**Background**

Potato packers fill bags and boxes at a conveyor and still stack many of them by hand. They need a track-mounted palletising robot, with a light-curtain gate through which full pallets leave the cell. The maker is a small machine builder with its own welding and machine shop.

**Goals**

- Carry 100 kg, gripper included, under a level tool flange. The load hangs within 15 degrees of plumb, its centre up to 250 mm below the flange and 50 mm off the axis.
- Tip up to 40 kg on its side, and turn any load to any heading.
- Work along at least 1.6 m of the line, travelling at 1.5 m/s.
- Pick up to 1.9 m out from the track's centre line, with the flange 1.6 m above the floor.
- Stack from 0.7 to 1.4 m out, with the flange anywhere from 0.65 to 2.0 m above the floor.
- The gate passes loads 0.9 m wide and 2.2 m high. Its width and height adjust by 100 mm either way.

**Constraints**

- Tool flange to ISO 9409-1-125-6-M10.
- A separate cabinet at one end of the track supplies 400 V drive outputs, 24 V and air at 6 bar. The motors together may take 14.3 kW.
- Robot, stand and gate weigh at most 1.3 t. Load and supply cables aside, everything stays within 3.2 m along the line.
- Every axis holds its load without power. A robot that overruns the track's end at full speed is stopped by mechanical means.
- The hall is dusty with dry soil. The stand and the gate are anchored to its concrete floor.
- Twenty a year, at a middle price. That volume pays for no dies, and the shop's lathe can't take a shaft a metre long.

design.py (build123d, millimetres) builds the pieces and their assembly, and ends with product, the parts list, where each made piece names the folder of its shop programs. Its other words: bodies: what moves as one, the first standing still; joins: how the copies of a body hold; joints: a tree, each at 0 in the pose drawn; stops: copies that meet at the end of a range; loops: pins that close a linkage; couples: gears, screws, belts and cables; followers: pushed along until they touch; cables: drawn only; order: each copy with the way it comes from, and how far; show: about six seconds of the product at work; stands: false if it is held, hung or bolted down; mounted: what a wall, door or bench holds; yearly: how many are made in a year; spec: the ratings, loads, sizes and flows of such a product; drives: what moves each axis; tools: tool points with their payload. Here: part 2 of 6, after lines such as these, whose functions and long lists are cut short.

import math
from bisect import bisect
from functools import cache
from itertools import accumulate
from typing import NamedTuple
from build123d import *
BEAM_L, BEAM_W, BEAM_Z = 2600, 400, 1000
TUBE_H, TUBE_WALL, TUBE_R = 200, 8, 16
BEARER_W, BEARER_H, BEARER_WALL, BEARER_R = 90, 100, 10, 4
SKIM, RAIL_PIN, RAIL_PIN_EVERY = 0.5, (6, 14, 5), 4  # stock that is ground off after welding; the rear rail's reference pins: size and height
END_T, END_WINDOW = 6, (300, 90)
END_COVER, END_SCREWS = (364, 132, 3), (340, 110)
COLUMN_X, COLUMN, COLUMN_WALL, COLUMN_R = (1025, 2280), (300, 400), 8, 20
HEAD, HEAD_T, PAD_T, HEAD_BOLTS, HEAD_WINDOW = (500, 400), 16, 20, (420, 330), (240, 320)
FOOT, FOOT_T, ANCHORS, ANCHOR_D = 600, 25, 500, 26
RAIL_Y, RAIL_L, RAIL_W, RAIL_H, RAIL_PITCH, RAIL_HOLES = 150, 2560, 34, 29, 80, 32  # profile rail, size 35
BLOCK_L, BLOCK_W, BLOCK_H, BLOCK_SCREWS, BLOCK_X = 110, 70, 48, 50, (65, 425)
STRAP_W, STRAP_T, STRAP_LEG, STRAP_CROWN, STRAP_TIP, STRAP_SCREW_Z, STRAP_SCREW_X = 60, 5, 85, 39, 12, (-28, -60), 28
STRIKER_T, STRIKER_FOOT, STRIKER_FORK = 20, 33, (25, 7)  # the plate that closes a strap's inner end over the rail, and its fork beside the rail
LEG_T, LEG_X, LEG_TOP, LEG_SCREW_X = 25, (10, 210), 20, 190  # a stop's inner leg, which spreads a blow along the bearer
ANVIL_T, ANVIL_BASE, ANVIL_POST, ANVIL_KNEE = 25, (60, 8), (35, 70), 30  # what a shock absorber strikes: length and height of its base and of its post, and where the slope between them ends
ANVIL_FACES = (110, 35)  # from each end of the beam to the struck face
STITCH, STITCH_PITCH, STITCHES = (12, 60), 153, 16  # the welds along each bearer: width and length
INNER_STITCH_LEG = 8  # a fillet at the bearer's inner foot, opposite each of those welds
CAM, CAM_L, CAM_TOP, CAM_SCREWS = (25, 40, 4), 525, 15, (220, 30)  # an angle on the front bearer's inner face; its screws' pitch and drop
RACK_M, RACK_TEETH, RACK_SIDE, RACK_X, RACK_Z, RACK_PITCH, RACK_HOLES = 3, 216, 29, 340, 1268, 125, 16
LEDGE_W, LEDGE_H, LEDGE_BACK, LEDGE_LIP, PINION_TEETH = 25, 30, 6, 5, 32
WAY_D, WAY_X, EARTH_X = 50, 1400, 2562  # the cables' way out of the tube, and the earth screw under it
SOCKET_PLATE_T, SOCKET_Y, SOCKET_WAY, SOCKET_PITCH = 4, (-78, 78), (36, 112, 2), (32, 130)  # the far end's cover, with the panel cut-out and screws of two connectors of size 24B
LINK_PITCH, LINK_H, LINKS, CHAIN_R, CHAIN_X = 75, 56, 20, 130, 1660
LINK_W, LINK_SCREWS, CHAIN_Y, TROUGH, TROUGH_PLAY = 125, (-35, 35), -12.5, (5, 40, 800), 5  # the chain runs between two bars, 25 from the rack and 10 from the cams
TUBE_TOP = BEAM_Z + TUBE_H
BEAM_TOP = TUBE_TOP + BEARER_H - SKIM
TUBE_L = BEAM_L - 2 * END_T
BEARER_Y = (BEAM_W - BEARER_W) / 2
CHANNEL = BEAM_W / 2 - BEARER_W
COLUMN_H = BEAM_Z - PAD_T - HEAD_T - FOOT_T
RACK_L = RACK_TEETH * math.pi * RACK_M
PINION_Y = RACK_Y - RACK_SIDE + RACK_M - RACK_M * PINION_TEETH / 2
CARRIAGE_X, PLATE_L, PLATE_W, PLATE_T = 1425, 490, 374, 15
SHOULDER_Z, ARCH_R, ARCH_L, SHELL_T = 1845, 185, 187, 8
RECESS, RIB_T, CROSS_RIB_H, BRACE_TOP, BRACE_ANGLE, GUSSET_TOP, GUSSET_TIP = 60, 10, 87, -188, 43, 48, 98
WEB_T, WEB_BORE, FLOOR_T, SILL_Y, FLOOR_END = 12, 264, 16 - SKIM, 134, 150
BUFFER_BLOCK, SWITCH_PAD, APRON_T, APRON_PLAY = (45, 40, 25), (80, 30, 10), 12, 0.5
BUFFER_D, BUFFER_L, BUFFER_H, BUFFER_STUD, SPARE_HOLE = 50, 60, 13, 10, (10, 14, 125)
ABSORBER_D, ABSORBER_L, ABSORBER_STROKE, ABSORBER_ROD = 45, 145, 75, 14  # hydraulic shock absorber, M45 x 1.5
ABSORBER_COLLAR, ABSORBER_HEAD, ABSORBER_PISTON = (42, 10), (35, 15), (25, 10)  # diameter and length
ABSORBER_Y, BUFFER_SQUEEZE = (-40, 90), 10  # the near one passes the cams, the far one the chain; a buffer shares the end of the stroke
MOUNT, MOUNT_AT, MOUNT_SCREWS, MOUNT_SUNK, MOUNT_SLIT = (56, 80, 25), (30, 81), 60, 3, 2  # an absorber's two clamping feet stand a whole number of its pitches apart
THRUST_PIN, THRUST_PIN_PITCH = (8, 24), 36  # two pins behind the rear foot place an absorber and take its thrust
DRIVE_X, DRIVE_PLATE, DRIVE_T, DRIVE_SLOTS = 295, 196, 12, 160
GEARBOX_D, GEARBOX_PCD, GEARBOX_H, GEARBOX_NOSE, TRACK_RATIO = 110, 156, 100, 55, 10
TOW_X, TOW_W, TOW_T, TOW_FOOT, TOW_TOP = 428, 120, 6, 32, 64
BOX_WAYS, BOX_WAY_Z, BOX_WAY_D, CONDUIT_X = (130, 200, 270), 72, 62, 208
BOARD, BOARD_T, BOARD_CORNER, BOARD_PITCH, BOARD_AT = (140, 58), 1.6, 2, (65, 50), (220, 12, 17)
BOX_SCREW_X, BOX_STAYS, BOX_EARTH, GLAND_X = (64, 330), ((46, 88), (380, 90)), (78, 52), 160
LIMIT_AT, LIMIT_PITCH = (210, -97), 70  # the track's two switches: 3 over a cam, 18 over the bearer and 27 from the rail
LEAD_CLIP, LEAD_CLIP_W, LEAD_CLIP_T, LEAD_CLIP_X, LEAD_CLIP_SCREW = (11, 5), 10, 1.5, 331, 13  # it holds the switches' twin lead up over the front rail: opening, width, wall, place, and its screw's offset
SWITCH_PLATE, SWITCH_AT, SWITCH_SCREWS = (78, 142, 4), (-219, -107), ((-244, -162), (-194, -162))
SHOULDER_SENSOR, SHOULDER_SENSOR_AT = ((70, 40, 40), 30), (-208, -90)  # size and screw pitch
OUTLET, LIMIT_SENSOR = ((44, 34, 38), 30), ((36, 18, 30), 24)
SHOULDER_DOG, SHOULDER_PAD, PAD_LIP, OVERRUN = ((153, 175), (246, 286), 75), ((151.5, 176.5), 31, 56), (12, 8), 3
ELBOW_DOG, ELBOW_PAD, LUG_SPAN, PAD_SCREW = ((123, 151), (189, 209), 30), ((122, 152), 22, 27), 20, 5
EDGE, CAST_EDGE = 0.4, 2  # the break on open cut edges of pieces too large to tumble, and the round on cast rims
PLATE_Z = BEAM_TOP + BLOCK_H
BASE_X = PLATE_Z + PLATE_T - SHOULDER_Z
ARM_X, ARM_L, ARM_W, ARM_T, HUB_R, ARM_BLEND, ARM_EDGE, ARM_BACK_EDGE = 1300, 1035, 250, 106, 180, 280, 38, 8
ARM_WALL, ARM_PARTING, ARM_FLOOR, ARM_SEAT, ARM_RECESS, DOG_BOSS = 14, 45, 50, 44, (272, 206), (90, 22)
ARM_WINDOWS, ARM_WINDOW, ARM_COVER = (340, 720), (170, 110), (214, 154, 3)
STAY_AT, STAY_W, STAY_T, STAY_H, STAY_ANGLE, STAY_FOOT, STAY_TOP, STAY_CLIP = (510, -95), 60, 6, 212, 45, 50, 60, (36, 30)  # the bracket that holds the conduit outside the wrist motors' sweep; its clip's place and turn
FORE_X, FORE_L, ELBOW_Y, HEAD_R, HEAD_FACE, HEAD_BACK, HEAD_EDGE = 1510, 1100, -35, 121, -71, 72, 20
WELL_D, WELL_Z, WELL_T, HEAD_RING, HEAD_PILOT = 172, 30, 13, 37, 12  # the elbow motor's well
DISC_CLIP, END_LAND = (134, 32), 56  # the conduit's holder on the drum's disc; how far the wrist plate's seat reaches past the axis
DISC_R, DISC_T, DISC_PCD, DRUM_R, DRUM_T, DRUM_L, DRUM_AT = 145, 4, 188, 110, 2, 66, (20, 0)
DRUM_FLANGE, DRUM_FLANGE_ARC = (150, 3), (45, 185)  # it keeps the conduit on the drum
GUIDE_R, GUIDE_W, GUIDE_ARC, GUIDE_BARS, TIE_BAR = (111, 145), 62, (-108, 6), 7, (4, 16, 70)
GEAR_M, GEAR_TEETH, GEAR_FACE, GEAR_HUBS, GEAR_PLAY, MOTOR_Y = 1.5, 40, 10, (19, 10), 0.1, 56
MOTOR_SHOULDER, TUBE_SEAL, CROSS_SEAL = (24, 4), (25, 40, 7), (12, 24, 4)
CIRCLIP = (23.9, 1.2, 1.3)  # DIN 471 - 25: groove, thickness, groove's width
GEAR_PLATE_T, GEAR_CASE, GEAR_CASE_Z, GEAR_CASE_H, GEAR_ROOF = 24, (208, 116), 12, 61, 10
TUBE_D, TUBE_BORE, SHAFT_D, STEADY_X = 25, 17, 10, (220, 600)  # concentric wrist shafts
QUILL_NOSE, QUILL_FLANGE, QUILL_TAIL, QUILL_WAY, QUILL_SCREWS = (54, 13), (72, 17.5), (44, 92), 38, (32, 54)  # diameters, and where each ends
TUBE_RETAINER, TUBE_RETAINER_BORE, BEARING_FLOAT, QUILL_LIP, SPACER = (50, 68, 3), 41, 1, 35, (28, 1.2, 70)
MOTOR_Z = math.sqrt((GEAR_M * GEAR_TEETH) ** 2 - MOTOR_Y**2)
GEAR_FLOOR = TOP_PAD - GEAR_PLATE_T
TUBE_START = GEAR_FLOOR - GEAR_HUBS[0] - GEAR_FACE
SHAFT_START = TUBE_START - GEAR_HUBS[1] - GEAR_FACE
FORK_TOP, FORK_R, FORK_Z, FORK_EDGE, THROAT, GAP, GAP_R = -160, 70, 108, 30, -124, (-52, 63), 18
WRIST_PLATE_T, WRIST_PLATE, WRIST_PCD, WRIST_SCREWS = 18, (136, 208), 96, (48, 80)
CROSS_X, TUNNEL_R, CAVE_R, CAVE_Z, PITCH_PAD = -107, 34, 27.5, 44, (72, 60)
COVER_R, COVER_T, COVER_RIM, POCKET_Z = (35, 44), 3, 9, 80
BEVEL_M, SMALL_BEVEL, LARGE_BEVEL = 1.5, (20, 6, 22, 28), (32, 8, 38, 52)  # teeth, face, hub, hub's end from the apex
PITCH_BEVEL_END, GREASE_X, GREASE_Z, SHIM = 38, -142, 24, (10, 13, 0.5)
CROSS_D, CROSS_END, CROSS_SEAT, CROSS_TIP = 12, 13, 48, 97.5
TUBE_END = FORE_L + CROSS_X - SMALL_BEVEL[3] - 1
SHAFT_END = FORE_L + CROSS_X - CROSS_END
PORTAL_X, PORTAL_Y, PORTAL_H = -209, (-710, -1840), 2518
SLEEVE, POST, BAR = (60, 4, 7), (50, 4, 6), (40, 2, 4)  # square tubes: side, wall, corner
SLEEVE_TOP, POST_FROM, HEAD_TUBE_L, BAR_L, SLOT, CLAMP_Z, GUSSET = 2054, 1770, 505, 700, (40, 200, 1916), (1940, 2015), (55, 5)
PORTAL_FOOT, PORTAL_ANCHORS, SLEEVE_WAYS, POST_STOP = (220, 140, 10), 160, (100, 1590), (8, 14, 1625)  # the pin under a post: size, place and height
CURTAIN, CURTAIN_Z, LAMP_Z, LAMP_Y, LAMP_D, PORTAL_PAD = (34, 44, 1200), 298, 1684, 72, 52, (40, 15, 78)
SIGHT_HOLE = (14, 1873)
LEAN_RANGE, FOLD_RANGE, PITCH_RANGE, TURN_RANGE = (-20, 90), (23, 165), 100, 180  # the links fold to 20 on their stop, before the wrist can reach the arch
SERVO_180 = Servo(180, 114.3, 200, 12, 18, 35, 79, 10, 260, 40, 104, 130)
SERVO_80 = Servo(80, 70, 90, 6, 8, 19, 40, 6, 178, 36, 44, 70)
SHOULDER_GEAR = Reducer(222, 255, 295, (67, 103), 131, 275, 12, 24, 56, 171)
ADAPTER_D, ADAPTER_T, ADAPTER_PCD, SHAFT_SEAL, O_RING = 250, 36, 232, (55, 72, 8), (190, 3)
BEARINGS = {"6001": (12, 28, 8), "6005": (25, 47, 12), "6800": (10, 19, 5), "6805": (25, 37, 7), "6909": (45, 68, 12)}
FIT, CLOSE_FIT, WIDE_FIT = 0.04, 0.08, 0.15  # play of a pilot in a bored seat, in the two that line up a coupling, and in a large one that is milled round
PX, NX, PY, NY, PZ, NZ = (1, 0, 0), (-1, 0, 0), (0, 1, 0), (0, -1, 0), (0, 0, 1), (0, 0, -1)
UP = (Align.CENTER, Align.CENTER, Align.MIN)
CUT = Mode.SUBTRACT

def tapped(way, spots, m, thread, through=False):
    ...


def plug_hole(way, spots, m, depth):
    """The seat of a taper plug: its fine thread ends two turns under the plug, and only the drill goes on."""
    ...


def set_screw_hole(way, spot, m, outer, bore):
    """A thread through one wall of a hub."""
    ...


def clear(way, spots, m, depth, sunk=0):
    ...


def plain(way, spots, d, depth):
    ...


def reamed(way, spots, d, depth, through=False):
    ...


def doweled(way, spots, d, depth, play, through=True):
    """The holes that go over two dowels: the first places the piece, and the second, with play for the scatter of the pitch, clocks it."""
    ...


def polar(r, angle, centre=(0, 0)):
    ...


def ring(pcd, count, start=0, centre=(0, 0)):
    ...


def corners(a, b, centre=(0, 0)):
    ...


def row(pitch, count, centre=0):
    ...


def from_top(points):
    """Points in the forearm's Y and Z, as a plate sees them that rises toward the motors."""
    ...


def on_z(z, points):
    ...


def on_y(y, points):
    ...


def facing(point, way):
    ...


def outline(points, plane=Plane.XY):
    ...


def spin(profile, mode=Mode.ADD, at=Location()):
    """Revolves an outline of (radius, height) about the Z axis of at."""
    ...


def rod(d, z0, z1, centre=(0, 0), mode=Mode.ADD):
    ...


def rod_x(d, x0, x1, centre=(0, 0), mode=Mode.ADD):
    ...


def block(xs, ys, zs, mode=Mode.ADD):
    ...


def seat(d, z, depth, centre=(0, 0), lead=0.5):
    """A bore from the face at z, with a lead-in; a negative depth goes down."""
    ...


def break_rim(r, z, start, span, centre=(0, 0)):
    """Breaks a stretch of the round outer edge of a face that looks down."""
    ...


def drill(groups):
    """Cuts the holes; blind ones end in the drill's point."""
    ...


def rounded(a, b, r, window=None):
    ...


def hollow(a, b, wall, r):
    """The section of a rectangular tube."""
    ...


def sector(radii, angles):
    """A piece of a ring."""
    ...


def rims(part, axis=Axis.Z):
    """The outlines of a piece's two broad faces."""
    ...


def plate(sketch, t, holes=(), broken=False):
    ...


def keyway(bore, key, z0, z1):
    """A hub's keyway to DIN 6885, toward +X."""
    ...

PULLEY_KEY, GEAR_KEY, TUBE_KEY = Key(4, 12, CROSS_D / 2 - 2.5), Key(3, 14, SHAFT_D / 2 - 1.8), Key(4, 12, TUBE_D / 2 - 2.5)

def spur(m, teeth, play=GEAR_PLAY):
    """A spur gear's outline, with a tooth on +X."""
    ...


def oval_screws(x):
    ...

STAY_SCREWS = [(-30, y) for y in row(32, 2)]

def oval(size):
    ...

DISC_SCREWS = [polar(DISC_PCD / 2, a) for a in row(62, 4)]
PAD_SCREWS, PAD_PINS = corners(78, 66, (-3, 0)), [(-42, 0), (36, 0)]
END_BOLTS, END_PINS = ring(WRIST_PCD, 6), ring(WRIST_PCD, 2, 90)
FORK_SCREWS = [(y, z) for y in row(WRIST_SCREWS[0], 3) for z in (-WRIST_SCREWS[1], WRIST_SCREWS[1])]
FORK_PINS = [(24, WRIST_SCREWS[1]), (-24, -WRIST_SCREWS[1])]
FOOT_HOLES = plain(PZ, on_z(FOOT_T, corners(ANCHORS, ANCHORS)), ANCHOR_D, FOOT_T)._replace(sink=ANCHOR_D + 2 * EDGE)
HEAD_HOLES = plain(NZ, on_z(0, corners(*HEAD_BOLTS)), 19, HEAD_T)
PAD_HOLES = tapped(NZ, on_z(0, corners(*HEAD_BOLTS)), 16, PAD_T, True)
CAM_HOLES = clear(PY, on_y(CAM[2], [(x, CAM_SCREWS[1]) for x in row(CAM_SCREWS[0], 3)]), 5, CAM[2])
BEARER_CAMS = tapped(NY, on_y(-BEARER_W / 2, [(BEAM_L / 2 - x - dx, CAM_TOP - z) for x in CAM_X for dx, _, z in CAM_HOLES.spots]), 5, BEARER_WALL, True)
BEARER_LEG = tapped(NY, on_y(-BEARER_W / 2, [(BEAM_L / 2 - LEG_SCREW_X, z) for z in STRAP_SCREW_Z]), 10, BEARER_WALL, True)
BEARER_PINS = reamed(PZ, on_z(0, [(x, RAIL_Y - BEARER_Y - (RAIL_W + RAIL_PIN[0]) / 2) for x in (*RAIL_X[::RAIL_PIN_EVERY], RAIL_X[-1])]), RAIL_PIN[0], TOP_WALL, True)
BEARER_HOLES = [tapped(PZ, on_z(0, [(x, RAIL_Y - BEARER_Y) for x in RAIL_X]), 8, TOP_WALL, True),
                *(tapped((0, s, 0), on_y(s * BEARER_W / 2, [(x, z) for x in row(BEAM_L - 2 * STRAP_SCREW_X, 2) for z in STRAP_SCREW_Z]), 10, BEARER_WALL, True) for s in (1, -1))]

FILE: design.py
ANCHOR_LINK = [(CHAIN_X - LINK_PITCH / 2, CHAIN_Y + y) for y in LINK_SCREWS]
SOCKET_THREADS = tapped(PZ, on_z(SOCKET_PLATE_T, [p for y in SOCKET_Y for p in corners(*SOCKET_PITCH[::-1], (y, 0))]), 4, SOCKET_PLATE_T, True)
EARTH_HOLE = tapped(NZ, [(EARTH_X, 0, 0)], 6, TUBE_WALL, True)
TUBE_HOLES = [EARTH_HOLE, plain(PZ, [(WAY_X, CHAIN_Y, TUBE_H)], WAY_D, TUBE_WALL), tapped(PZ, on_z(TUBE_H, ANCHOR_LINK), 6, TUBE_WALL, True)]
RACK_SCREWS = [(x, -10) for x in row(RACK_PITCH, RACK_HOLES, RACK_L / 2)]
LEDGE_HOLES = tapped(PZ, on_z(0, RACK_SCREWS), 8, LEDGE_H - LEDGE_LIP, True)
END_HOLES = tapped(PZ, on_z(END_T, corners(*END_SCREWS, (0, TUBE_H / 2))), 6, END_T, True)
END_COVER_HOLES = clear(PZ, on_z(END_COVER[2], corners(*END_SCREWS)), 6, END_COVER[2])
SOCKET_PLATE_HOLES = clear(PZ, on_z(SOCKET_PLATE_T, corners(*END_SCREWS)), 6, SOCKET_PLATE_T)
STRAP_R = BEARER_W / 2
STRAP_HOLES = clear(NY, on_y(-STRAP_R - STRAP_T, [(STRAP_SCREW_X, z) for z in STRAP_SCREW_Z]), 10, STRAP_T)
LEG_HOLES = clear(NZ, on_z(0, [(x, z) for x in (STRAP_SCREW_X, LEG_SCREW_X) for z in STRAP_SCREW_Z]), 10, LEG_T)


def make_foot():
    return plate(rounded(FOOT, FOOT, 20, (*HEAD_WINDOW, 30)), FOOT_T, [FOOT_HOLES], broken=True)


def make_column():
    return plate(hollow(*COLUMN, COLUMN_WALL, COLUMN_R), COLUMN_H)


def make_column_head():
    return plate(rounded(*HEAD, 10, (*HEAD_WINDOW, 30)), HEAD_T, [HEAD_HOLES], broken=True)


def make_beam_pad():
    return plate(rounded(*HEAD, 10, (HEAD_WINDOW[0] + 100, HEAD_WINDOW[1] - 60, 30)), PAD_T, [PAD_HOLES], broken=True)


def tube_section():
    return Plane.YZ * Pos(0, TUBE_H / 2) * hollow(BEAM_W, TUBE_H, TUBE_WALL, TUBE_R)


def make_beam_tube():
    with BuildPart() as p:
        extrude(Pos(END_T, 0) * tube_section(), TUBE_L, dir=PX)
        drill(TUBE_HOLES)
    return p.part


def bearer_section():
    return Plane.YZ * Pos(0, SKIM - BEARER_H / 2) * hollow(BEARER_W, BEARER_H, BEARER_WALL, BEARER_R)


def make_rail_bearer():
    with BuildPart() as p:
        extrude(bearer_section(), TUBE_L / 2, both=True)
        block((-TUBE_L, TUBE_L), (-BEARER_W, BEARER_W), (0, SKIM), CUT)
        drill([*BEARER_HOLES, BEARER_CAMS, BEARER_LEG, BEARER_PINS])
    return p.part


def stitch_weld():
    """A bead in the groove between a bearer and the tube's corner."""
    r, half, y, z = STITCH[0] / 2, STITCH[1] / 2, BEARER_W / 2 - 4.5, SKIM - BEARER_H - 2.5
    with BuildPart() as p:
        spin([(0, -half), (r - 2, -half), (r, 4 - half), (r, half - 4), (r - 2, half), (0, half)], at=facing((0, y, z), PX))
        for steel in (bearer_section(), Pos(0, -BEARER_Y, BEAM_Z - BEAM_TOP) * tube_section()):
            extrude(steel, STITCH[1], both=True, mode=CUT)
    return p.part


def inner_stitch_weld():
    """A fillet between a bearer's inner face and the tube's top. With the bead outside, it holds the bearer down on both sides of its rail."""
    y, z = -BEARER_W / 2, SKIM - BEARER_H
    with BuildPart() as p:
        extrude(outline([(y - INNER_STITCH_LEG, z), (y + BEARER_R / 2, z), (y, z + INNER_STITCH_LEG)], Plane.YZ), STITCH[1] / 2, both=True)
        extrude(bearer_section(), STITCH[1], both=True, mode=CUT)
    return p.part


def make_trough_bar():
    with BuildPart() as p:
        Box(TROUGH[2], *TROUGH[:2], align=(Align.MIN, Align.CENTER, Align.MIN))
    return p.part


def make_rack_ledge():
    """The rack lies in its milled step, and overhangs it with its teeth."""
    with BuildPart() as p:
        block((0, round(RACK_L)), (LEDGE_BACK - LEDGE_W, LEDGE_BACK), (LEDGE_LIP - LEDGE_H, LEDGE_LIP))
        block((0, round(RACK_L)), (-LEDGE_W, 0), (0, LEDGE_LIP), CUT)
        drill([LEDGE_HOLES])
    return p.part


def make_end_cam():
    w, h, t = CAM
    with BuildPart() as p:
        extrude(outline([(0, 0), (w, 0), (w, t), (t, t), (t, h), (0, h)], Plane.YZ), CAM_L / 2, both=True)
        drill([CAM_HOLES])
    return p.part


def make_end_plate():
    with BuildPart() as p:
        with BuildSketch() as s:
            Rectangle(BEAM_W, BEAM_TOP - BEAM_Z, align=(Align.CENTER, Align.MIN))
            fillet(s.vertices().group_by(Axis.Y)[0], TUBE_R)
            with Locations((0, TUBE_H)):
                RectangleRounded(2 * CHANNEL, 2 * BEARER_H, 4, align=(Align.CENTER, Align.MIN), mode=CUT)
            with Locations((0, TUBE_H / 2)):
                RectangleRounded(*END_WINDOW, 15, mode=CUT)
        extrude(amount=END_T)
        chamfer(rims(p), EDGE)
        drill([END_HOLES])
    return p.part


def make_end_cover():
    return plate(rounded(*END_COVER[:2], 6), END_COVER[2], [END_COVER_HOLES], broken=True)


def make_connector_plate():
    """The connectors are wired on the bench; the lines leave their backs straight into the tube."""
    with BuildSketch() as s:
        RectangleRounded(*END_COVER[:2], 6)
        with Locations(*((y, 0) for y in SOCKET_Y)):
            RectangleRounded(*SOCKET_WAY, rotation=90, mode=CUT)
    return plate(s.sketch, SOCKET_PLATE_T, [SOCKET_PLATE_HOLES, SOCKET_THREADS], broken=True)


def make_stop_strap():
    """It comes up the bearer's outer face and over the rail, and ends on the stop's leg."""
    with BuildPart() as p:
        with BuildSketch(Plane.YZ):
            for r, mode in ((STRAP_R + STRAP_T, Mode.ADD), (STRAP_R, CUT)):
                with Locations((0, STRAP_CROWN)):
                    Circle(r, mode=mode)
                    Rectangle(2 * r, STRAP_CROWN + STRAP_LEG, align=(Align.CENTER, Align.MAX), mode=mode)
            with Locations((0, STRAP_CROWN)):
                Rectangle(2 * STRAP_R, STRAP_CROWN + STRAP_LEG, align=(Align.MIN, Align.MAX), mode=CUT)
        extrude(amount=STRAP_W)
        fillet(p.edges().filter_by(Axis.Y).group_by(Axis.Z)[0], STRAP_TIP)
        drill([STRAP_HOLES])
    return p.part


def make_striker_plate():
    with BuildSketch() as s:
        with Locations((0, STRAP_CROWN)):
            Circle(STRAP_R)
        with Locations((0, STRAP_CROWN)):
            Rectangle(2 * STRAP_R, 2 * STRAP_R, align=(Align.CENTER, Align.MAX), mode=CUT)
        fork, toe = STRIKER_FORK
        Polygon((-STRAP_R, STRAP_CROWN), (-STRAP_R, STRIKER_FOOT), (fork, STRIKER_FOOT), (fork, toe), (STRAP_R, toe), (STRAP_R, STRAP_CROWN), align=None)
        fillet(s.vertices().sort_by_distance((fork, STRIKER_FOOT))[0], 5)
    return plate(s.sketch, STRIKER_T)


def make_stop_leg():
    """Its four screws, far apart, take a blow of 50 kN on the striker with 22 kN each."""
    (heel, toe), ramp = LEG_X, STRAP_W + STRAP_CROWN - LEG_TOP
    with BuildSketch() as s:
        Polygon((heel, -STRAP_LEG), (toe, -STRAP_LEG), (toe, LEG_TOP), (ramp, LEG_TOP), (STRAP_W, STRAP_CROWN), (heel, STRAP_CROWN), align=None)
        fillet(s.vertices().filter_by_position(Axis.Y, -STRAP_LEG, LEG_TOP), STRAP_TIP)
    return plate(s.sketch, LEG_T, [LEG_HOLES])


def make_stop_anvil():
    """Its base straddles the top edge of a stop's leg, with fillets of 7 all round. The near one lies flat and is struck on its back; the far one stands."""
    (length, toe), (post, height) = ANVIL_BASE, ANVIL_POST
    with BuildSketch() as s:
        Polygon((0, 0), (length, 0), (length, toe), (post, ANVIL_KNEE), (post, height), (0, height), align=None)
        fillet(s.vertices().filter_by_position(Axis.Y, ANVIL_KNEE, height), 5)
    return plate(s.sketch, ANVIL_T)


# ================================================================ pedestal, a weldment
INNER_R, FLOOR_X = ARCH_R - SHELL_T, BASE_X + FLOOR_T
SHOULDER_SEAT, FLANGE_RECESS = ARM_X + ARM_SEAT + SHOULDER_GEAR.flange_z[1] - CARRIAGE_X, SHOULDER_GEAR.flange + 9
STOP_ANGLES = (SHOULDER_DOG[1][1] + LEAN_RANGE[1] + OVERRUN + SHOULDER_PAD[1] - 360, SHOULDER_DOG[1][0] + LEAN_RANGE[0] - OVERRUN - SHOULDER_PAD[1])
RING_HUB, RING_OPEN = SHOULDER_DOG[0][0] - 2, (STOP_ANGLES[1] + 1, 358 + STOP_ANGLES[0] - STOP_ANGLES[1])  # the hub lies open between the stops: start and sweep
FOOT_Y = 148
FOOT_SCREWS = [(x, y) for y in (-FOOT_Y, FOOT_Y) for x in (133, 190, 270, 350)]
FOOT_PINS = [(230, -FOOT_Y), (310, FOOT_Y)]
RING_CASE = tapped(NZ, on_z(SHOULDER_SEAT, ring(SHOULDER_GEAR.pcd, SHOULDER_GEAR.screws)), 12, 25)
RING_HOLDS = clear(NZ, on_z(0, [polar((FLANGE_RECESS / 2 + INNER_R) / 2, a) for a in row(38, 4, sum(STOP_ANGLES) / 2)]), 8, RECESS)  # through ring and web: they hold the pedestal on the mill
BASE_HOLES = [clear(PZ, on_z(FLOOR_T, FOOT_SCREWS), 12, FLOOR_T), *doweled(NZ, on_z(0, FOOT_PINS), 10, FLOOR_T, 0.1)]
WEB_PADS = tapped(NZ, on_z(0, [polar(sum(SHOULDER_PAD[0]) / 2, a + side * PAD_SCREW) for a, side in zip(STOP_ANGLES, (-1, 1))]), 6, WEB_T, True)
APRON_HOLE = tapped(NZ, [(BUFFER_H, BEARER_Y, 0)], 10, APRON_T, True)
BUFFER_HOLE = tapped(NZ, [(BUFFER_H - SKIM, BEARER_Y - INNER_R, 0)], 10, BUFFER_BLOCK[2], True)
SWITCH_PAD_AT = (SWITCH_AT[0], SWITCH_PAD[1] / 2 - INNER_R)
SWITCH_PAD_HOLES = tapped(NZ, [(x - SWITCH_PAD_AT[0], y - SWITCH_PAD_AT[1], 0) for x, y in SWITCH_SCREWS], 6, SWITCH_PAD[2], True)
SHELL_WAYS = plain(NY, on_y(-ARCH_R, [(BASE_X - PLATE_T + BOX_WAY_Z, z) for z in BOX_WAYS]), BOX_WAY_D, SHELL_T)
SHELL_SPARE = plain(NY, [(BASE_X + SPARE_HOLE[2], -ARCH_R, SPARE_HOLE[1])], SPARE_HOLE[0], SHELL_T)
SHELL_STAYS = tapped(NY, on_y(-ARCH_R, [(BASE_X - PLATE_T + z, x) for x, z in (*BOX_STAYS, BOX_EARTH)]), 6, SHELL_T, True)
CENTRE_RIB_L, CROSS_RIB_L = -FLOOR_X - INNER_R, INNER_R - RIB_T / 2
BRACE_L = CROSS_RIB_L / math.sin(math.radians(BRACE_ANGLE))


def arch(r, foot):
    with BuildSketch() as s:
        Circle(r)
        with Locations((foot / 2, 0)):
            Rectangle(-foot, 2 * r)
    return s.sketch


def make_pedestal_shell():
    """One plate, rolled over the shoulder; its legs widen into gussets."""
    with BuildPart() as p:
        extrude(arch(ARCH_R, BASE_X), PLATE_L, dir=PZ)
        extrude(arch(INNER_R, BASE_X), PLATE_L, dir=PZ, mode=CUT)
        slope = [(2 * ARCH_R, ARCH_L), (-GUSSET_TOP, ARCH_L), (BASE_X + GUSSET_TIP, PLATE_L), (2 * ARCH_R, PLATE_L)]
        extrude(outline(slope, Plane.XZ), BEAM_W, both=True, mode=CUT)
        cut_faces = p.faces().filter_by(GeomType.PLANE).filter_by(lambda f: abs(f.normal_at().Z) > 0.1)
        chamfer(cut_faces.edges().filter_by(lambda e: e.length > 2 * SHELL_T), EDGE)
        drill([SHELL_WAYS, SHELL_SPARE, SHELL_STAYS])
    return p.part


def make_pedestal_web():
    with BuildPart() as p:
        extrude(arch(INNER_R, FLOOR_X), WEB_T, dir=PZ)
        rod(WEB_BORE, 0, WEB_T, mode=CUT)
        drill([RING_HOLDS, WEB_PADS])
    return p.part


def ring_outline():
    """The upper arm's dog runs where the rim is left out; the rim's two ends are the shoulder's stops. The shell holds the upper pad in its channel, and a lip the lower one."""
    low = STOP_ANGLES[1]
    with BuildSketch() as s:
        Circle(RING_HUB)
        add(sector((SHOULDER_GEAR.case / 2, INNER_R), STOP_ANGLES))
        add(sector((INNER_R, INNER_R + PAD_LIP[0]), (low - PAD_LIP[1], low + SHOULDER_PAD[1])))
    return s.sketch


def pad_hole(pad):
    return clear(PZ, [(*polar(sum(pad[0]) / 2, PAD_SCREW), pad[2])], 6, pad[2])


def pad_outline(pad):
    return sector(pad[0], (0, pad[1]))


def stop_pad(pad):
    """Hard polyurethane, 70 Shore D, screwed down at the end that it is backed by. It is renewed after a blow at full speed."""
    return plate(pad_outline(pad), pad[2], [pad_hole(pad)])


def make_shoulder_stop_pad():
    return stop_pad(SHOULDER_PAD)


def make_elbow_stop_pad():
    return stop_pad(ELBOW_PAD)


def make_pedestal_ring():
    with BuildPart() as p:
        extrude(ring_outline(), RECESS, dir=PZ)
        chamfer(p.faces().sort_by(Axis.Z)[0].edges(), EDGE)
        seat(FLANGE_RECESS, 0, SHOULDER_SEAT)
        break_rim(RING_HUB, SHOULDER_SEAT, *RING_OPEN)
        seat(SHOULDER_GEAR.case + WIDE_FIT, SHOULDER_SEAT, RECESS - SHOULDER_SEAT)
        drill([RING_CASE, RING_HOLDS])
    return p.part


def make_pedestal_base():
    """It lies as the carriage plate does, and is cut out for the track drive and the buffer's block."""
    with BuildPart() as p:
        with BuildSketch():
            with Locations((APRON_T, 0)):
                Rectangle(PLATE_L - APRON_T, 2 * INNER_R, align=(Align.MIN, Align.CENTER))
            with Locations((PLATE_L - BUFFER_BLOCK[2], 0)):
                Rectangle(PLATE_L, BEAM_W, align=Align.MIN, mode=CUT)
            with Locations((FLOOR_END, 0)):
                RectangleRounded(PLATE_L, 2 * SILL_Y, 20, align=(Align.MIN, Align.CENTER), mode=CUT)
        extrude(amount=FLOOR_T)
        chamfer(rims(p), EDGE)
        drill(BASE_HOLES)
    return p.part


def make_pedestal_apron():
    """It closes the two bays under the cross ribs, and carries the near buffer."""
    with BuildSketch() as s:
        Rectangle(CROSS_RIB_H - RIB_T / 2, 2 * INNER_R, align=(Align.MIN, Align.CENTER))
        with Locations((FLOOR_T - APRON_PLAY, 0)):
            Rectangle(CROSS_RIB_H, RIB_T + 2 * APRON_PLAY, align=(Align.MIN, Align.CENTER), mode=CUT)
    return plate(s.sketch, APRON_T, [APRON_HOLE])


def rib(length, mitre=0):
    """A length of flat bar along X, with both ends cut at one angle."""
    skew = RIB_T / 2 * math.tan(math.radians(mitre))
    return plate(Pos(0, 0, -RECESS / 2) * outline([(-skew, -RIB_T / 2), (length - skew, -RIB_T / 2), (length + skew, RIB_T / 2), (skew, RIB_T / 2)]), RECESS)


def make_centre_rib():
    return rib(CENTRE_RIB_L)


def make_cross_rib():
    return rib(CROSS_RIB_L)


def make_brace():
    return rib(BRACE_L, 90 - BRACE_ANGLE)


def make_buffer_block():
    with BuildPart() as p:
        Box(*BUFFER_BLOCK, align=(Align.MIN, Align.MAX, Align.MIN))
        drill([BUFFER_HOLE])
    return p.part


def make_switch_pad():
    with BuildPart() as p:
        Box(*SWITCH_PAD, align=UP)
        drill([SWITCH_PAD_HOLES])
    return p.part


# ================================================================ carriage
DRIVE = (DRIVE_X, PINION_Y)
PLATE_BLOCKS = clear(PZ, on_z(PLATE_T, [p for x in BLOCK_X for y in (-RAIL_Y, RAIL_Y) for p in corners(BLOCK_SCREWS, BLOCK_SCREWS, (x, y))]), 8, PLATE_T, 8.5)
PLATE_DRIVE = tapped(PZ, on_z(PLATE_T, corners(DRIVE_SLOTS, DRIVE_SLOTS, DRIVE)), 10, PLATE_T, True)
TOW_SCREWS = [(-TOW_FOOT + 10, y) for y in (-40, 40)]
PLATE_TOW = tapped(PZ, on_z(PLATE_T, [(TOW_X + x, CHAIN_Y + y) for x, y in TOW_SCREWS]), 8, PLATE_T, True)
PLATE_BOX = tapped(PY, on_y(PLATE_W / 2, [(x, PLATE_T / 2) for x in BOX_SCREW_X]), 6, 12)
LIMIT_SPOTS = [(x, LIMIT_AT[1]) for x in row(LIMIT_PITCH, 2, LIMIT_AT[0])]
PLATE_LIMIT = clear(PZ, on_z(PLATE_T, [p for c in LIMIT_SPOTS for p in ring(LIMIT_SENSOR[1], 2, 0, c)]), 4, PLATE_T)
PLATE_CLIP = tapped(NZ, [(LEAD_CLIP_X - LEAD_CLIP_SCREW, -RAIL_Y, 0)], 4, 8)
PLATE_PINS = reamed(PZ, on_z(PLATE_T, FOOT_PINS), 10, PLATE_T, True)
PLATE_FOOT = tapped(PZ, on_z(PLATE_T, FOOT_SCREWS), 12, PLATE_T, True)
ABSORBER_NOSE = ABSORBER_L + ABSORBER_COLLAR[1]
ABSORBER_INSETS = [face + ABSORBER_HEAD[1] + ABSORBER_NOSE - (STRAP_W + BUFFER_L - BUFFER_SQUEEZE) for face in ANVIL_FACES]  # from each end of the plate to its absorber's back
ABSORBER_X = (ABSORBER_INSETS[0], PLATE_L - ABSORBER_INSETS[1])
ABSORBER_LINES = list(zip(ABSORBER_X, ABSORBER_Y, (-1, 1)))
PLATE_MOUNTS = tapped(PZ, on_z(PLATE_T, [(x + outward * along, side) for x, y, outward in ABSORBER_LINES for along in MOUNT_AT for side in row(MOUNT_SCREWS, 2, y)]), 8, PLATE_T, True)
THRUST_PIN_AT = MOUNT_AT[0] - (MOUNT[2] + THRUST_PIN[0]) / 2
PLATE_THRUST = reamed(PZ, on_z(PLATE_T, [(x + outward * THRUST_PIN_AT, side) for x, y, outward in ABSORBER_LINES for side in row(THRUST_PIN_PITCH, 2, y)]), THRUST_PIN[0], PLATE_T, True)
DRIVE_HOLES = tapped(PZ, on_z(DRIVE_T, ring(GEARBOX_PCD, 4)), 8, DRIVE_T, True)
DRIVE_SLOT = (19, 11)
TOW_H = TUBE_TOP + 2 * CHAIN_R - PLATE_Z - PLATE_T
CHAIN_END = CARRIAGE_X + PLATE_L + 20

TOW_HOLES = [clear(PZ, on_z(TOW_T, TOW_SCREWS), 8, TOW_T),
             tapped(PZ, on_z(TOW_H, [(CHAIN_END - LINK_PITCH / 2 - CARRIAGE_X - TOW_X, y) for y in LINK_SCREWS]), 6, TOW_T, True)]
SWITCH_HOLES = [clear(NZ, on_z(-SWITCH_PLATE[2], SWITCH_SCREWS), 6, SWITCH_PLATE[2]), tapped(NZ, on_z(-SWITCH_PLATE[2], ring(SHOULDER_SENSOR[1], 2, 90, SHOULDER_SENSOR_AT)), 4, SWITCH_PLATE[2], True)]


def carriage_outline():
    with BuildSketch() as s:
        RectangleRounded(PLATE_L, PLATE_W, 3, align=(Align.MIN, Align.CENTER))
        with Locations(DRIVE):
            Circle(GEARBOX_D / 2 + 5, mode=CUT)
    return s.sketch


def make_carriage_plate():
    with BuildPart() as p:
        extrude(carriage_outline(), PLATE_T, dir=PZ)
        chamfer(rims(p), EDGE)
        drill([PLATE_BLOCKS, PLATE_DRIVE, PLATE_TOW, PLATE_BOX, PLATE_LIMIT, PLATE_CLIP, PLATE_FOOT, PLATE_PINS, PLATE_MOUNTS, PLATE_THRUST])
    return p.part


def drive_plate_outline():
    """Its slots set the pinion's mesh."""
    with BuildSketch() as s:
        RectangleRounded(DRIVE_PLATE, DRIVE_PLATE, 12)
        with Locations(*corners(DRIVE_SLOTS, DRIVE_SLOTS)):
            SlotOverall(*DRIVE_SLOT, rotation=90, mode=CUT)
    return s.sketch


def make_drive_plate():
    with BuildPart() as p:
        extrude(drive_plate_outline(), DRIVE_T, dir=PZ)
        seat(GEARBOX_D + WIDE_FIT, DRIVE_T, -DRIVE_T)
        drill([DRIVE_HOLES])
    return p.part


def make_tow_bracket():
    t = TOW_T
    with BuildPart() as p:
        with BuildSketch(Plane.XZ) as s:
            Polygon((-TOW_FOOT, 0), (t, 0), (t, TOW_H - t), (TOW_TOP, TOW_H - t), (TOW_TOP, TOW_H), (0, TOW_H), (0, t), (-TOW_FOOT, t), align=None)
            for point, r in (((t, 0), 2 * t), ((0, TOW_H), 2 * t), ((0, t), t), ((t, TOW_H - t), t)):
                fillet(s.vertices().sort_by_distance(point)[0], r)
        extrude(amount=TOW_W / 2, both=True)
        drill(TOW_HOLES)
    return p.part


def make_switch_plate():
    return plate(Pos(*SWITCH_AT, -SWITCH_PLATE[2]) * rounded(*SWITCH_PLATE[:2], 12), SWITCH_PLATE[2], SWITCH_HOLES)


BOARD_SCREWS = [(x, y) for x in row(BOARD_PITCH[0], 3) for y in row(BOARD_PITCH[1], 2)]
BOARD_HOLES = plain(PZ, on_z(BOARD_T, BOARD_SCREWS), 3.2, BOARD_T)


def make_brake_board():
    return plate(rounded(*BOARD, BOARD_CORNER), BOARD_T, [BOARD_HOLES])


# ================================================================ portal
def square_tube(tube, length, holes=()):
    with BuildPart() as p:
        extrude(hollow(tube[0], tube[0], *tube[1:]), length, dir=PZ)
        chamfer(p.faces().filter_by(Axis.Z).edges(), EDGE)
        if holes:
            drill(holes)
    return p.part


SLEEVE_L = SLEEVE_TOP - PORTAL_FOOT[2]
POST_L = PORTAL_H - POST[0] - POST_FROM
CURTAIN_SCREWS = [(0, CURTAIN_Z + z) for z in (60, CURTAIN[2] - 60)]
SLEEVE_HOLES = [clear(NY, on_y(-SLEEVE[0] / 2, [(8, z - PORTAL_FOOT[2]) for z in CLAMP_Z]), 8, SLEEVE[1]),
                plain(PY, on_y(SLEEVE[0] / 2, [(x, z - PORTAL_FOOT[2]) for x, z in CURTAIN_SCREWS]), 7.5, SLEEVE[1]),
                plain(PY, [(0, SLEEVE[0] / 2, z) for z in SLEEVE_WAYS], 16, SLEEVE[1]),
                *(plain((s, 0, 0), [(s * SLEEVE[0] / 2, POST_STOP[1], POST_STOP[2] - PORTAL_FOOT[2])], POST_STOP[0], SLEEVE[1]) for s in (1, -1)),
                plain(PY, [(0, SLEEVE[0] / 2, SIGHT_HOLE[1] - PORTAL_FOOT[2])], SIGHT_HOLE[0], SLEEVE[1])]
HEAD_TUBE_WAY = plain(NY, [(0, -POST[0] / 2, POST[0] / 2)], 25, POST[1])  # for the light curtain's lead
HEAD_TUBE_HOLE = clear(PY, [(0, POST[0] / 2, HEAD_TUBE_L - 100)], 8, POST[1])
PORTAL_FOOT_HOLES = clear(PZ, on_z(PORTAL_FOOT[2], ring(PORTAL_ANCHORS, 2)), 12, PORTAL_FOOT[2])
LAMP_PLATE, LAMP_RISE = (155, 70, 3), 12
LAMP_HOLE = plain(PZ, [(LAMP_Y, 0, LAMP_PLATE[2])], 22.5, LAMP_PLATE[2])


def sleeve_slot():
    return Plane.XZ * Pos(0, (SLOT[1] + SLOT[2]) / 2 - PORTAL_FOOT[2]) * rounded(SLOT[0], SLOT[2] - SLOT[1], 7)


def make_portal_sleeve():
    with BuildPart() as p:
        add(square_tube(SLEEVE, SLEEVE_L, SLEEVE_HOLES))
        extrude(sleeve_slot(), SLEEVE[0], dir=NY, mode=CUT)
        chamfer(p.faces().sort_by(Axis.Y)[0].inner_wires().sort_by(SortBy.LENGTH)[-1].edges(), EDGE)
    return p.part


def make_portal_post():
    return square_tube(POST, POST_L)


def make_portal_head():
    return square_tube(POST, HEAD_TUBE_L, [HEAD_TUBE_HOLE, HEAD_TUBE_WAY])


def make_portal_bar():
    return square_tube(BAR, BAR_L)


def make_portal_gusset():
    a = GUSSET[0]
    return plate(outline([(0, 0), (a, 0), (a, 6), (6, a), (0, a)]), GUSSET[1])


def make_portal_foot():
    return plate(rounded(*PORTAL_FOOT[:2], 10), PORTAL_FOOT[2], [PORTAL_FOOT_HOLES])


def make_portal_pad():
    with BuildPart() as p:
        Box(*PORTAL_PAD, align=(Align.CENTER, Align.MIN, Align.MIN))
    return p.part


def make_lamp_plate():
    return plate(Pos(LAMP_PLATE[0] / 2 - 14, LAMP_RISE) * rounded(*LAMP_PLATE[:2], 6), LAMP_PLATE[2], [LAMP_HOLE])


# ================================================================ arm: covers, adapter, gearbox, shafts
ARM_COVER_CLEAR = clear(PZ, on_z(ARM_COVER[2], oval_screws(0)), 5, ARM_COVER[2])
ADAPTER_HOLES = [clear(PZ, on_z(ADAPTER_T, ring(ADAPTER_PCD, 8, 22.5)), 8, ADAPTER_T), tapped(PZ, on_z(ADAPTER_T, ring(SERVO_180.pcd, 4, 45)), 12, 20)]
ADAPTER_PILOT, O_GROOVE = (140, 4), (O_RING[0], O_RING[0] + 8, 2.3)
MOTORS = [(side * MOTOR_Y, MOTOR_Z) for side in (-1, 1)]
CASE_SCREWS, CASE_PINS = [(-72, -30), (72, -30), (0, 57)], [(-92, -32), (92, -32)]


def make_arm_cover():
    return plate(oval(ARM_COVER), ARM_COVER[2], [ARM_COVER_CLEAR])


STAY_RUN = STAY_H / math.tan(math.radians(STAY_ANGLE))
STAY_HOLES = [clear(PZ, on_z(STAY_T, STAY_SCREWS), 8, STAY_T), tapped(PZ, [(STAY_RUN + STAY_CLIP[0], 0, STAY_H)], 8, STAY_T, True)]


def make_conduit_bracket():
    """It leans out behind the upper arm, to the plane of the drum."""
    t, knee, end = STAY_T, STAY_T * math.tan(math.radians(STAY_ANGLE / 2)), STAY_RUN + STAY_TOP
    low, high = (STAY_RUN - t / math.tan(math.radians(STAY_ANGLE)), STAY_H - t), (-knee, t)
    top = (low[0] - knee, STAY_H)
    with BuildPart() as p:
        with BuildSketch(Plane.XZ) as s:
            Polygon((-STAY_FOOT, 0), (0, 0), low, (end, STAY_H - t), (end, STAY_H), top, high, (-STAY_FOOT, t), align=None)
            for point, r in (((0, 0), 2 * t), (top, 2 * t), (high, t), (low, t)):
                fillet(s.vertices().sort_by_distance(point)[0], r)
        extrude(amount=STAY_W / 2, both=True)
        ends = p.edges().filter_by(Axis.Y).group_by(Axis.X)
        chamfer([*rims(p, Axis.Y), *ends[0], *ends[-1]], EDGE)
        drill(STAY_HOLES)
    return p.part


def adapter_profile():
    pilot, seal = (SERVO_180.pilot + FIT) / 2, SHAFT_SEAL[1] / 2
    (spigot, deep), (inner, outer, groove), r, t = ADAPTER_PILOT, O_GROOVE, ADAPTER_D / 2, ADAPTER_T
    s = (spigot - FIT) / 2
    return [(seal - 4, -deep), (s - 0.5, -deep), (s, 0.5 - deep), (s, 0), (inner / 2, 0), (inner / 2, groove), (outer / 2, groove), (outer / 2, 0), (r - 1, 0), (r, 1), (r, t - 1), (r - 1, t),
            (pilot + 0.5, t), (pilot, t - 0.5), (pilot, t - 7), (seal + 0.5, t - 7), (seal, t - 7.5), (seal, t - 7 - SHAFT_SEAL[2]), (seal - 4, t - 7 - SHAFT_SEAL[2])]


def make_motor_adapter():
    with BuildPart() as p:
        spin(adapter_profile())
        drill(ADAPTER_HOLES)
    return p.part


def bush(outer, bore, z0, z1, edge=0.5):
    """The outline of a plain ring with its edges broken."""
    a, b = bore / 2, outer / 2
    return [(a, z0 + edge), (a + edge, z0), (b - edge, z0), (b, z0 + edge), (b, z1 - edge), (b - edge, z1), (a + edge, z1), (a, z1 - edge)]


GUIDE_ENDS = (GUIDE_ARC[0] - 5, GUIDE_ARC[1] + 5)
DISC_HOLES = [clear(PZ, on_z(DISC_T, DISC_SCREWS), 6, DISC_T),
              tapped(PZ, on_z(DISC_T, [polar(sum(GUIDE_R) / 2, a, DRUM_AT) for a in GUIDE_ENDS]), 4, DISC_T, True), tapped(PZ, [(*polar(*DISC_CLIP, DRUM_AT), DISC_T)], 8, DISC_T, True)]


def make_drum_disc():
    with BuildPart() as p:
        rod(2 * DISC_R, 0, DISC_T, DRUM_AT)
        rod(WELL_D + 2, 0, DISC_T, mode=CUT)
        drill(DISC_HOLES)
    return p.part


def make_cable_drum():
    with BuildPart() as p:
        rod(2 * DRUM_R, 0, DRUM_L)
        rod(2 * (DRUM_R - DRUM_T), 0, DRUM_L, mode=CUT)
    return p.part


def make_drum_flange():
    return plate(sector((DRUM_R - DRUM_T, DRUM_FLANGE[0]), DRUM_FLANGE_ARC), DRUM_FLANGE[1])


def make_tie_bar():
    """The leads are tied to it where they leave the small chain."""
    with BuildPart() as p:
        Box(*TIE_BAR, align=UP)
    return p.part


# The gear plate and the gear case lie in the forearm's Y and Z, and rise toward the motors.
GEAR_PLATE_HOLES = [clear(PZ, on_z(GEAR_PLATE_T, from_top(PAD_SCREWS)), 8, GEAR_PLATE_T, 8.5), tapped(PZ, on_z(GEAR_PLATE_T, CASE_SCREWS), 8, GEAR_PLATE_T, True),
                    reamed(PZ, on_z(GEAR_PLATE_T, CASE_PINS), 6, GEAR_PLATE_T, True), *doweled(PZ, on_z(GEAR_PLATE_T, from_top(PAD_PINS)), 8, GEAR_PLATE_T, 0.2)]
GEAR_CASE_HOLES = [clear(PZ, on_z(GEAR_CASE_H, CASE_SCREWS), 8, GEAR_CASE_H, 11), tapped(PZ, on_z(GEAR_CASE_H, [p for c in MOTORS for p in ring(SERVO_80.pcd, 4, 45, c)]), 6, 14)]
GEAR_CASE_PINS = doweled(NZ, on_z(0, CASE_PINS), 6, 12, 0.1, False)
GEAR_CASE_GREASE = [plug_hole((s, 0, 0), [(s * GEAR_CASE[0] / 2, MOTOR_Z, GEAR_CASE_H / 2)], 10, GEAR_CASE[0] / 2 - MOTOR_Y - SERVO_80.pilot / 2 + 2) for s in (1, -1)]  # to fill and to vent
SEAL_LIP = (TUBE_SEAL[1] - 4, 2)


def gear_case_outline():
    return Pos(0, GEAR_CASE_Z) * rounded(*GEAR_CASE, 10)


def make_gear_plate():
    d, outer, width = BEARINGS["6005"]
    with BuildPart() as p:
        extrude(gear_case_outline(), GEAR_PLATE_T, dir=PZ)
        seat(outer, GEAR_PLATE_T, -width - BEARING_FLOAT)
        rod(TUBE_SEAL[1], SEAL_LIP[1], GEAR_PLATE_T, mode=CUT)
        rod(SEAL_LIP[0], 0, GEAR_PLATE_T, mode=CUT)
        drill(GEAR_PLATE_HOLES)
    return p.part


def make_gear_case():
    with BuildPart() as p:
        extrude(gear_case_outline(), GEAR_CASE_H, dir=PZ)
        for centre in MOTORS:
            seat(SERVO_80.pilot + FIT, GEAR_CASE_H, -GEAR_CASE_H, centre)
        rod(SERVO_80.pilot, 0, GEAR_CASE_H - GEAR_ROOF, mode=CUT)
        drill([*GEAR_CASE_HOLES, *GEAR_CASE_PINS, *GEAR_CASE_GREASE])
    return p.part


class Gear(NamedTuple):
    """A spur gear: bore, key, hub and its length, the collar at the hub's end that bears on a bearing's inner ring, and the length of a second hub under the teeth."""
    bore: float
    key: float
    hub: float
    long: float
    collar: float = 0
    under: float = 0


# Each pinion bears on the shoulder of its motor's shaft, and each wheel on a bearing; the two trains lie a hub's length apart.
TUBE_COLLAR, SHAFT_COLLAR, PINION_TOP = 31, 12.6, GEAR_CASE_H - MOTOR_SHOULDER[1]
PINION = Gear(SERVO_80.shaft + 0.02, SERVO_80.key, 34, PINION_TOP - GEAR_HUBS[0] - GEAR_FACE)
TURN_PINION = PINION._replace(long=16, under=PINION_TOP - GEAR_FLOOR + SHAFT_START)
TUBE_GEAR, SHAFT_GEAR = Gear(TUBE_D + 0.02, TUBE_KEY.w, 40, GEAR_HUBS[0], TUBE_COLLAR), Gear(SHAFT_D + 0.02, GEAR_KEY.w, 26, GEAR_HUBS[1], SHAFT_COLLAR)


def gear_set_screw(gear):
    return set_screw_hole(NX, (-gear.hub / 2, 0, GEAR_FACE + gear.long / 2), 5, gear.hub, gear.bore)


def gear_profile(gear):
    a, r, tip, top, low = gear.bore / 2, gear.hub / 2, GEAR_M * (GEAR_TEETH / 2 + 1), GEAR_FACE + gear.long, -gear.under
    below = [(r - 0.5, low), (r, low + 0.5), (r, -1), (r + 1, 0)] if gear.under else []
    above = [(r, top - 1), (gear.collar / 2, top - 1), (gear.collar / 2, top)] if gear.collar else [(r, top - 0.5), (r - 0.5, top)]
    return [(a, low + 0.3), (a + 0.3, low), *below, (tip, 0), (tip, GEAR_FACE), (r + 1, GEAR_FACE), (r, GEAR_FACE + 1), *above, (a + 0.3, top), (a, top - 0.3)]


def spur_gear(gear):
    with BuildPart() as p:
        spin(gear_profile(gear))
        extrude(spur(GEAR_M, GEAR_TEETH), GEAR_CASE_H, dir=PZ, both=True, mode=Mode.INTERSECT)
        keyway(gear.bore - 0.02, gear.key, -GEAR_CASE_H, GEAR_CASE_H)
        drill([gear_set_screw(gear)])
    return p.part


def make_motor_pinion():
    return spur_gear(PINION)


def make_turn_pinion():
    return spur_gear(TURN_PINION)


def make_tube_gear():
    return spur_gear(TUBE_GEAR)


def make_shaft_gear():
    return spur_gear(SHAFT_GEAR)


TUBE_KEYS = (TUBE_START + 16, FORE_L + CROSS_X - LARGE_BEVEL[3] + 8)
SHAFT_KEYS = (SHAFT_START + 10, SHAFT_END - 8.5)
# The circlips are the shoulders of the drive tube's bearings: where each bears, and the way to its groove.
TUBE_CLIPS = ((GEAR_FLOOR + BEARINGS["6005"][2], 1), (FORE_L + FORK_TOP - BEARINGS["6005"][2] - SPACER[2] - BEARINGS["6805"][2], -1))
TUBE_GROOVES = [sorted((x - way * (CIRCLIP[2] - CIRCLIP[1]), x + way * CIRCLIP[1])) for x, way in TUBE_CLIPS]
STEADY_L = 16
SHAFT_PINS = reamed(PZ, [(x + STEADY_L / 2, 0, SHAFT_D / 2) for x in STEADY_X], 3, SHAFT_D, True)
TUBE_SEATS = [reamed(way, [(x, 0, 0)], BEARINGS["6800"][1], BEARINGS["6800"][2] + sunk) for way, x, sunk in ((NX, TUBE_START, 0), (PX, TUBE_END, SHIM[2]))]


def keyseat(key, floor):
    extrude(floor * oval((key.length, key.w)), key.w, dir=floor.z_axis.direction, mode=CUT)


def make_drive_tube():
    with BuildPart() as p:
        rod_x(TUBE_D, TUBE_START, TUBE_END)
        rod_x(TUBE_BORE, TUBE_START, TUBE_END, mode=CUT)
        drill(TUBE_SEATS)
        for x in TUBE_KEYS:
            keyseat(TUBE_KEY, Pos(x, 0, TUBE_KEY.floor))
        for x0, x1 in TUBE_GROOVES:
            spin([(CIRCLIP[0] / 2, x0), (TUBE_D, x0), (TUBE_D, x1), (CIRCLIP[0] / 2, x1)], CUT, facing((0, 0, 0), PX))
    return p.part


def make_drive_shaft():
    with BuildPart() as p:
        rod_x(SHAFT_D, SHAFT_START, SHAFT_END)
        for x in SHAFT_KEYS:
            keyseat(GEAR_KEY, Pos(x, 0, GEAR_KEY.floor))
        drill([SHAFT_PINS])
    return p.part


# The bushes turn with the shaft, and keep it from whipping in the tube.
STEADY_D = TUBE_BORE - 0.5
STEADY = bush(STEADY_D, SHAFT_D + 0.1, 0, STEADY_L)
STEADY_HOLE = plain(PX, [(STEADY_D / 2, 0, STEADY_L / 2)], 3.1, STEADY_D)


def make_steady_bush():
    with BuildPart() as p:
        spin(STEADY)
        drill([STEADY_HOLE])
    return p.part


# ================================================================ wrist: plate, shafts, covers, tool disc
# The wrist plate lies in the forearm's Y and Z, on the fork's top, and rises toward the elbow.
WRIST_PLATE_BELOW = [clear(NZ, on_z(0, END_BOLTS), 10, WRIST_PLATE_T, 10.5),
                     *(h for pins, play in ((END_PINS, 0.2), (FORK_PINS, 0.1)) for h in doweled(NZ, on_z(0, from_top(pins)), 8, WRIST_PLATE_T, play))]
WRIST_PLATE_ABOVE = clear(PZ, on_z(WRIST_PLATE_T, FORK_SCREWS), 8, WRIST_PLATE_T)
WRIST_PLATE_QUILL = clear(NZ, on_z(0, corners(*QUILL_SCREWS)), 4, QUILL_NOSE[1])
QUILL_RECESS = QUILL_FLANGE[0] + 2
QUILL_HOLES = tapped(PZ, on_z(QUILL_FLANGE[1], corners(*QUILL_SCREWS)), 4, QUILL_FLANGE[1] - QUILL_NOSE[1], True)
TUBE_RETAINER_HOLES = clear(PZ, on_z(TUBE_RETAINER[2], corners(*QUILL_SCREWS)), 4, TUBE_RETAINER[2])


def wrist_plate_outline():
    return rounded(*WRIST_PLATE, 26)


def make_wrist_plate():
    with BuildPart() as p:
        extrude(wrist_plate_outline(), WRIST_PLATE_T, dir=PZ)
        rod(QUILL_RECESS, QUILL_NOSE[1], WRIST_PLATE_T, mode=CUT)
        seat(QUILL_NOSE[0], QUILL_NOSE[1], -QUILL_NOSE[1])
        drill([*WRIST_PLATE_BELOW, WRIST_PLATE_ABOVE, WRIST_PLATE_QUILL])
    return p.part


def quill_profile():
    """Two bearings well apart hold the drive tube's end straight, which lifts its whirling speed to about 5,000 rpm."""
    (nose, step), (flange, top), (tail, end) = QUILL_NOSE, QUILL_FLANGE, QUILL_TAIL
    (_, large, wide), (_, small, narrow) = BEARINGS["6005"], BEARINGS["6805"]
    r, way, start = (nose - FIT) / 2, QUILL_WAY / 2, wide + SPACER[2]
    floor = start + narrow + BEARING_FLOAT
    return [(large / 2 + 0.5, 0), (r - 0.5, 0), (r, 0.5), (r, step), (flange / 2, step), (flange / 2, top), (tail / 2, top), (tail / 2, end - 1), (tail / 2 - 1, end),
            (QUILL_LIP / 2, end), (QUILL_LIP / 2, floor), (small / 2, floor), (small / 2, start - 1), (way, start - 2), (way, wide), (large / 2, wide), (large / 2, 0.5)]


def make_bearing_quill():
    with BuildPart() as p:
        spin(quill_profile())
        drill([QUILL_HOLES])
    return p.part


def spacer_profile():
    d, wall, length = SPACER
    return [(d / 2 - wall, 0), (d / 2, 0), (d / 2, length), (d / 2 - wall, length)]


def make_bearing_spacer():
    with BuildPart() as p:
        spin(spacer_profile())
    return p.part


def make_tube_retainer():
    with BuildPart() as p:
        extrude(rounded(*TUBE_RETAINER[:2], 8), TUBE_RETAINER[2], dir=PZ)
        rod(TUBE_RETAINER_BORE, 0, TUBE_RETAINER[2], mode=CUT)
        drill([TUBE_RETAINER_HOLES])
    return p.part


KEY_Z, PITCH_KEY_Z, PITCH_SHAFT_END, COLLAR_D = 90, 46, 34, 15.5
TIP_HOLE = tapped(PZ, [(0, 0, CROSS_TIP)], 4, 10)
OUTER_SEAT, INNER_SEAT = POCKET_Z - BEARINGS["6001"][2], CROSS_SEAT + BEARINGS["6001"][2]
PITCH_COLLAR = PITCH_PAD[1] + 2
# A bevel gear bears on its shaft's step, which gives its mounting distance and takes the thrust: the step, and the middle of the key.
TURN_STEP, PITCH_STEP = ((end + 1, end + 1 - back) for end, back in ((SMALL_BEVEL[3], 8), (PITCH_BEVEL_END, 10)))
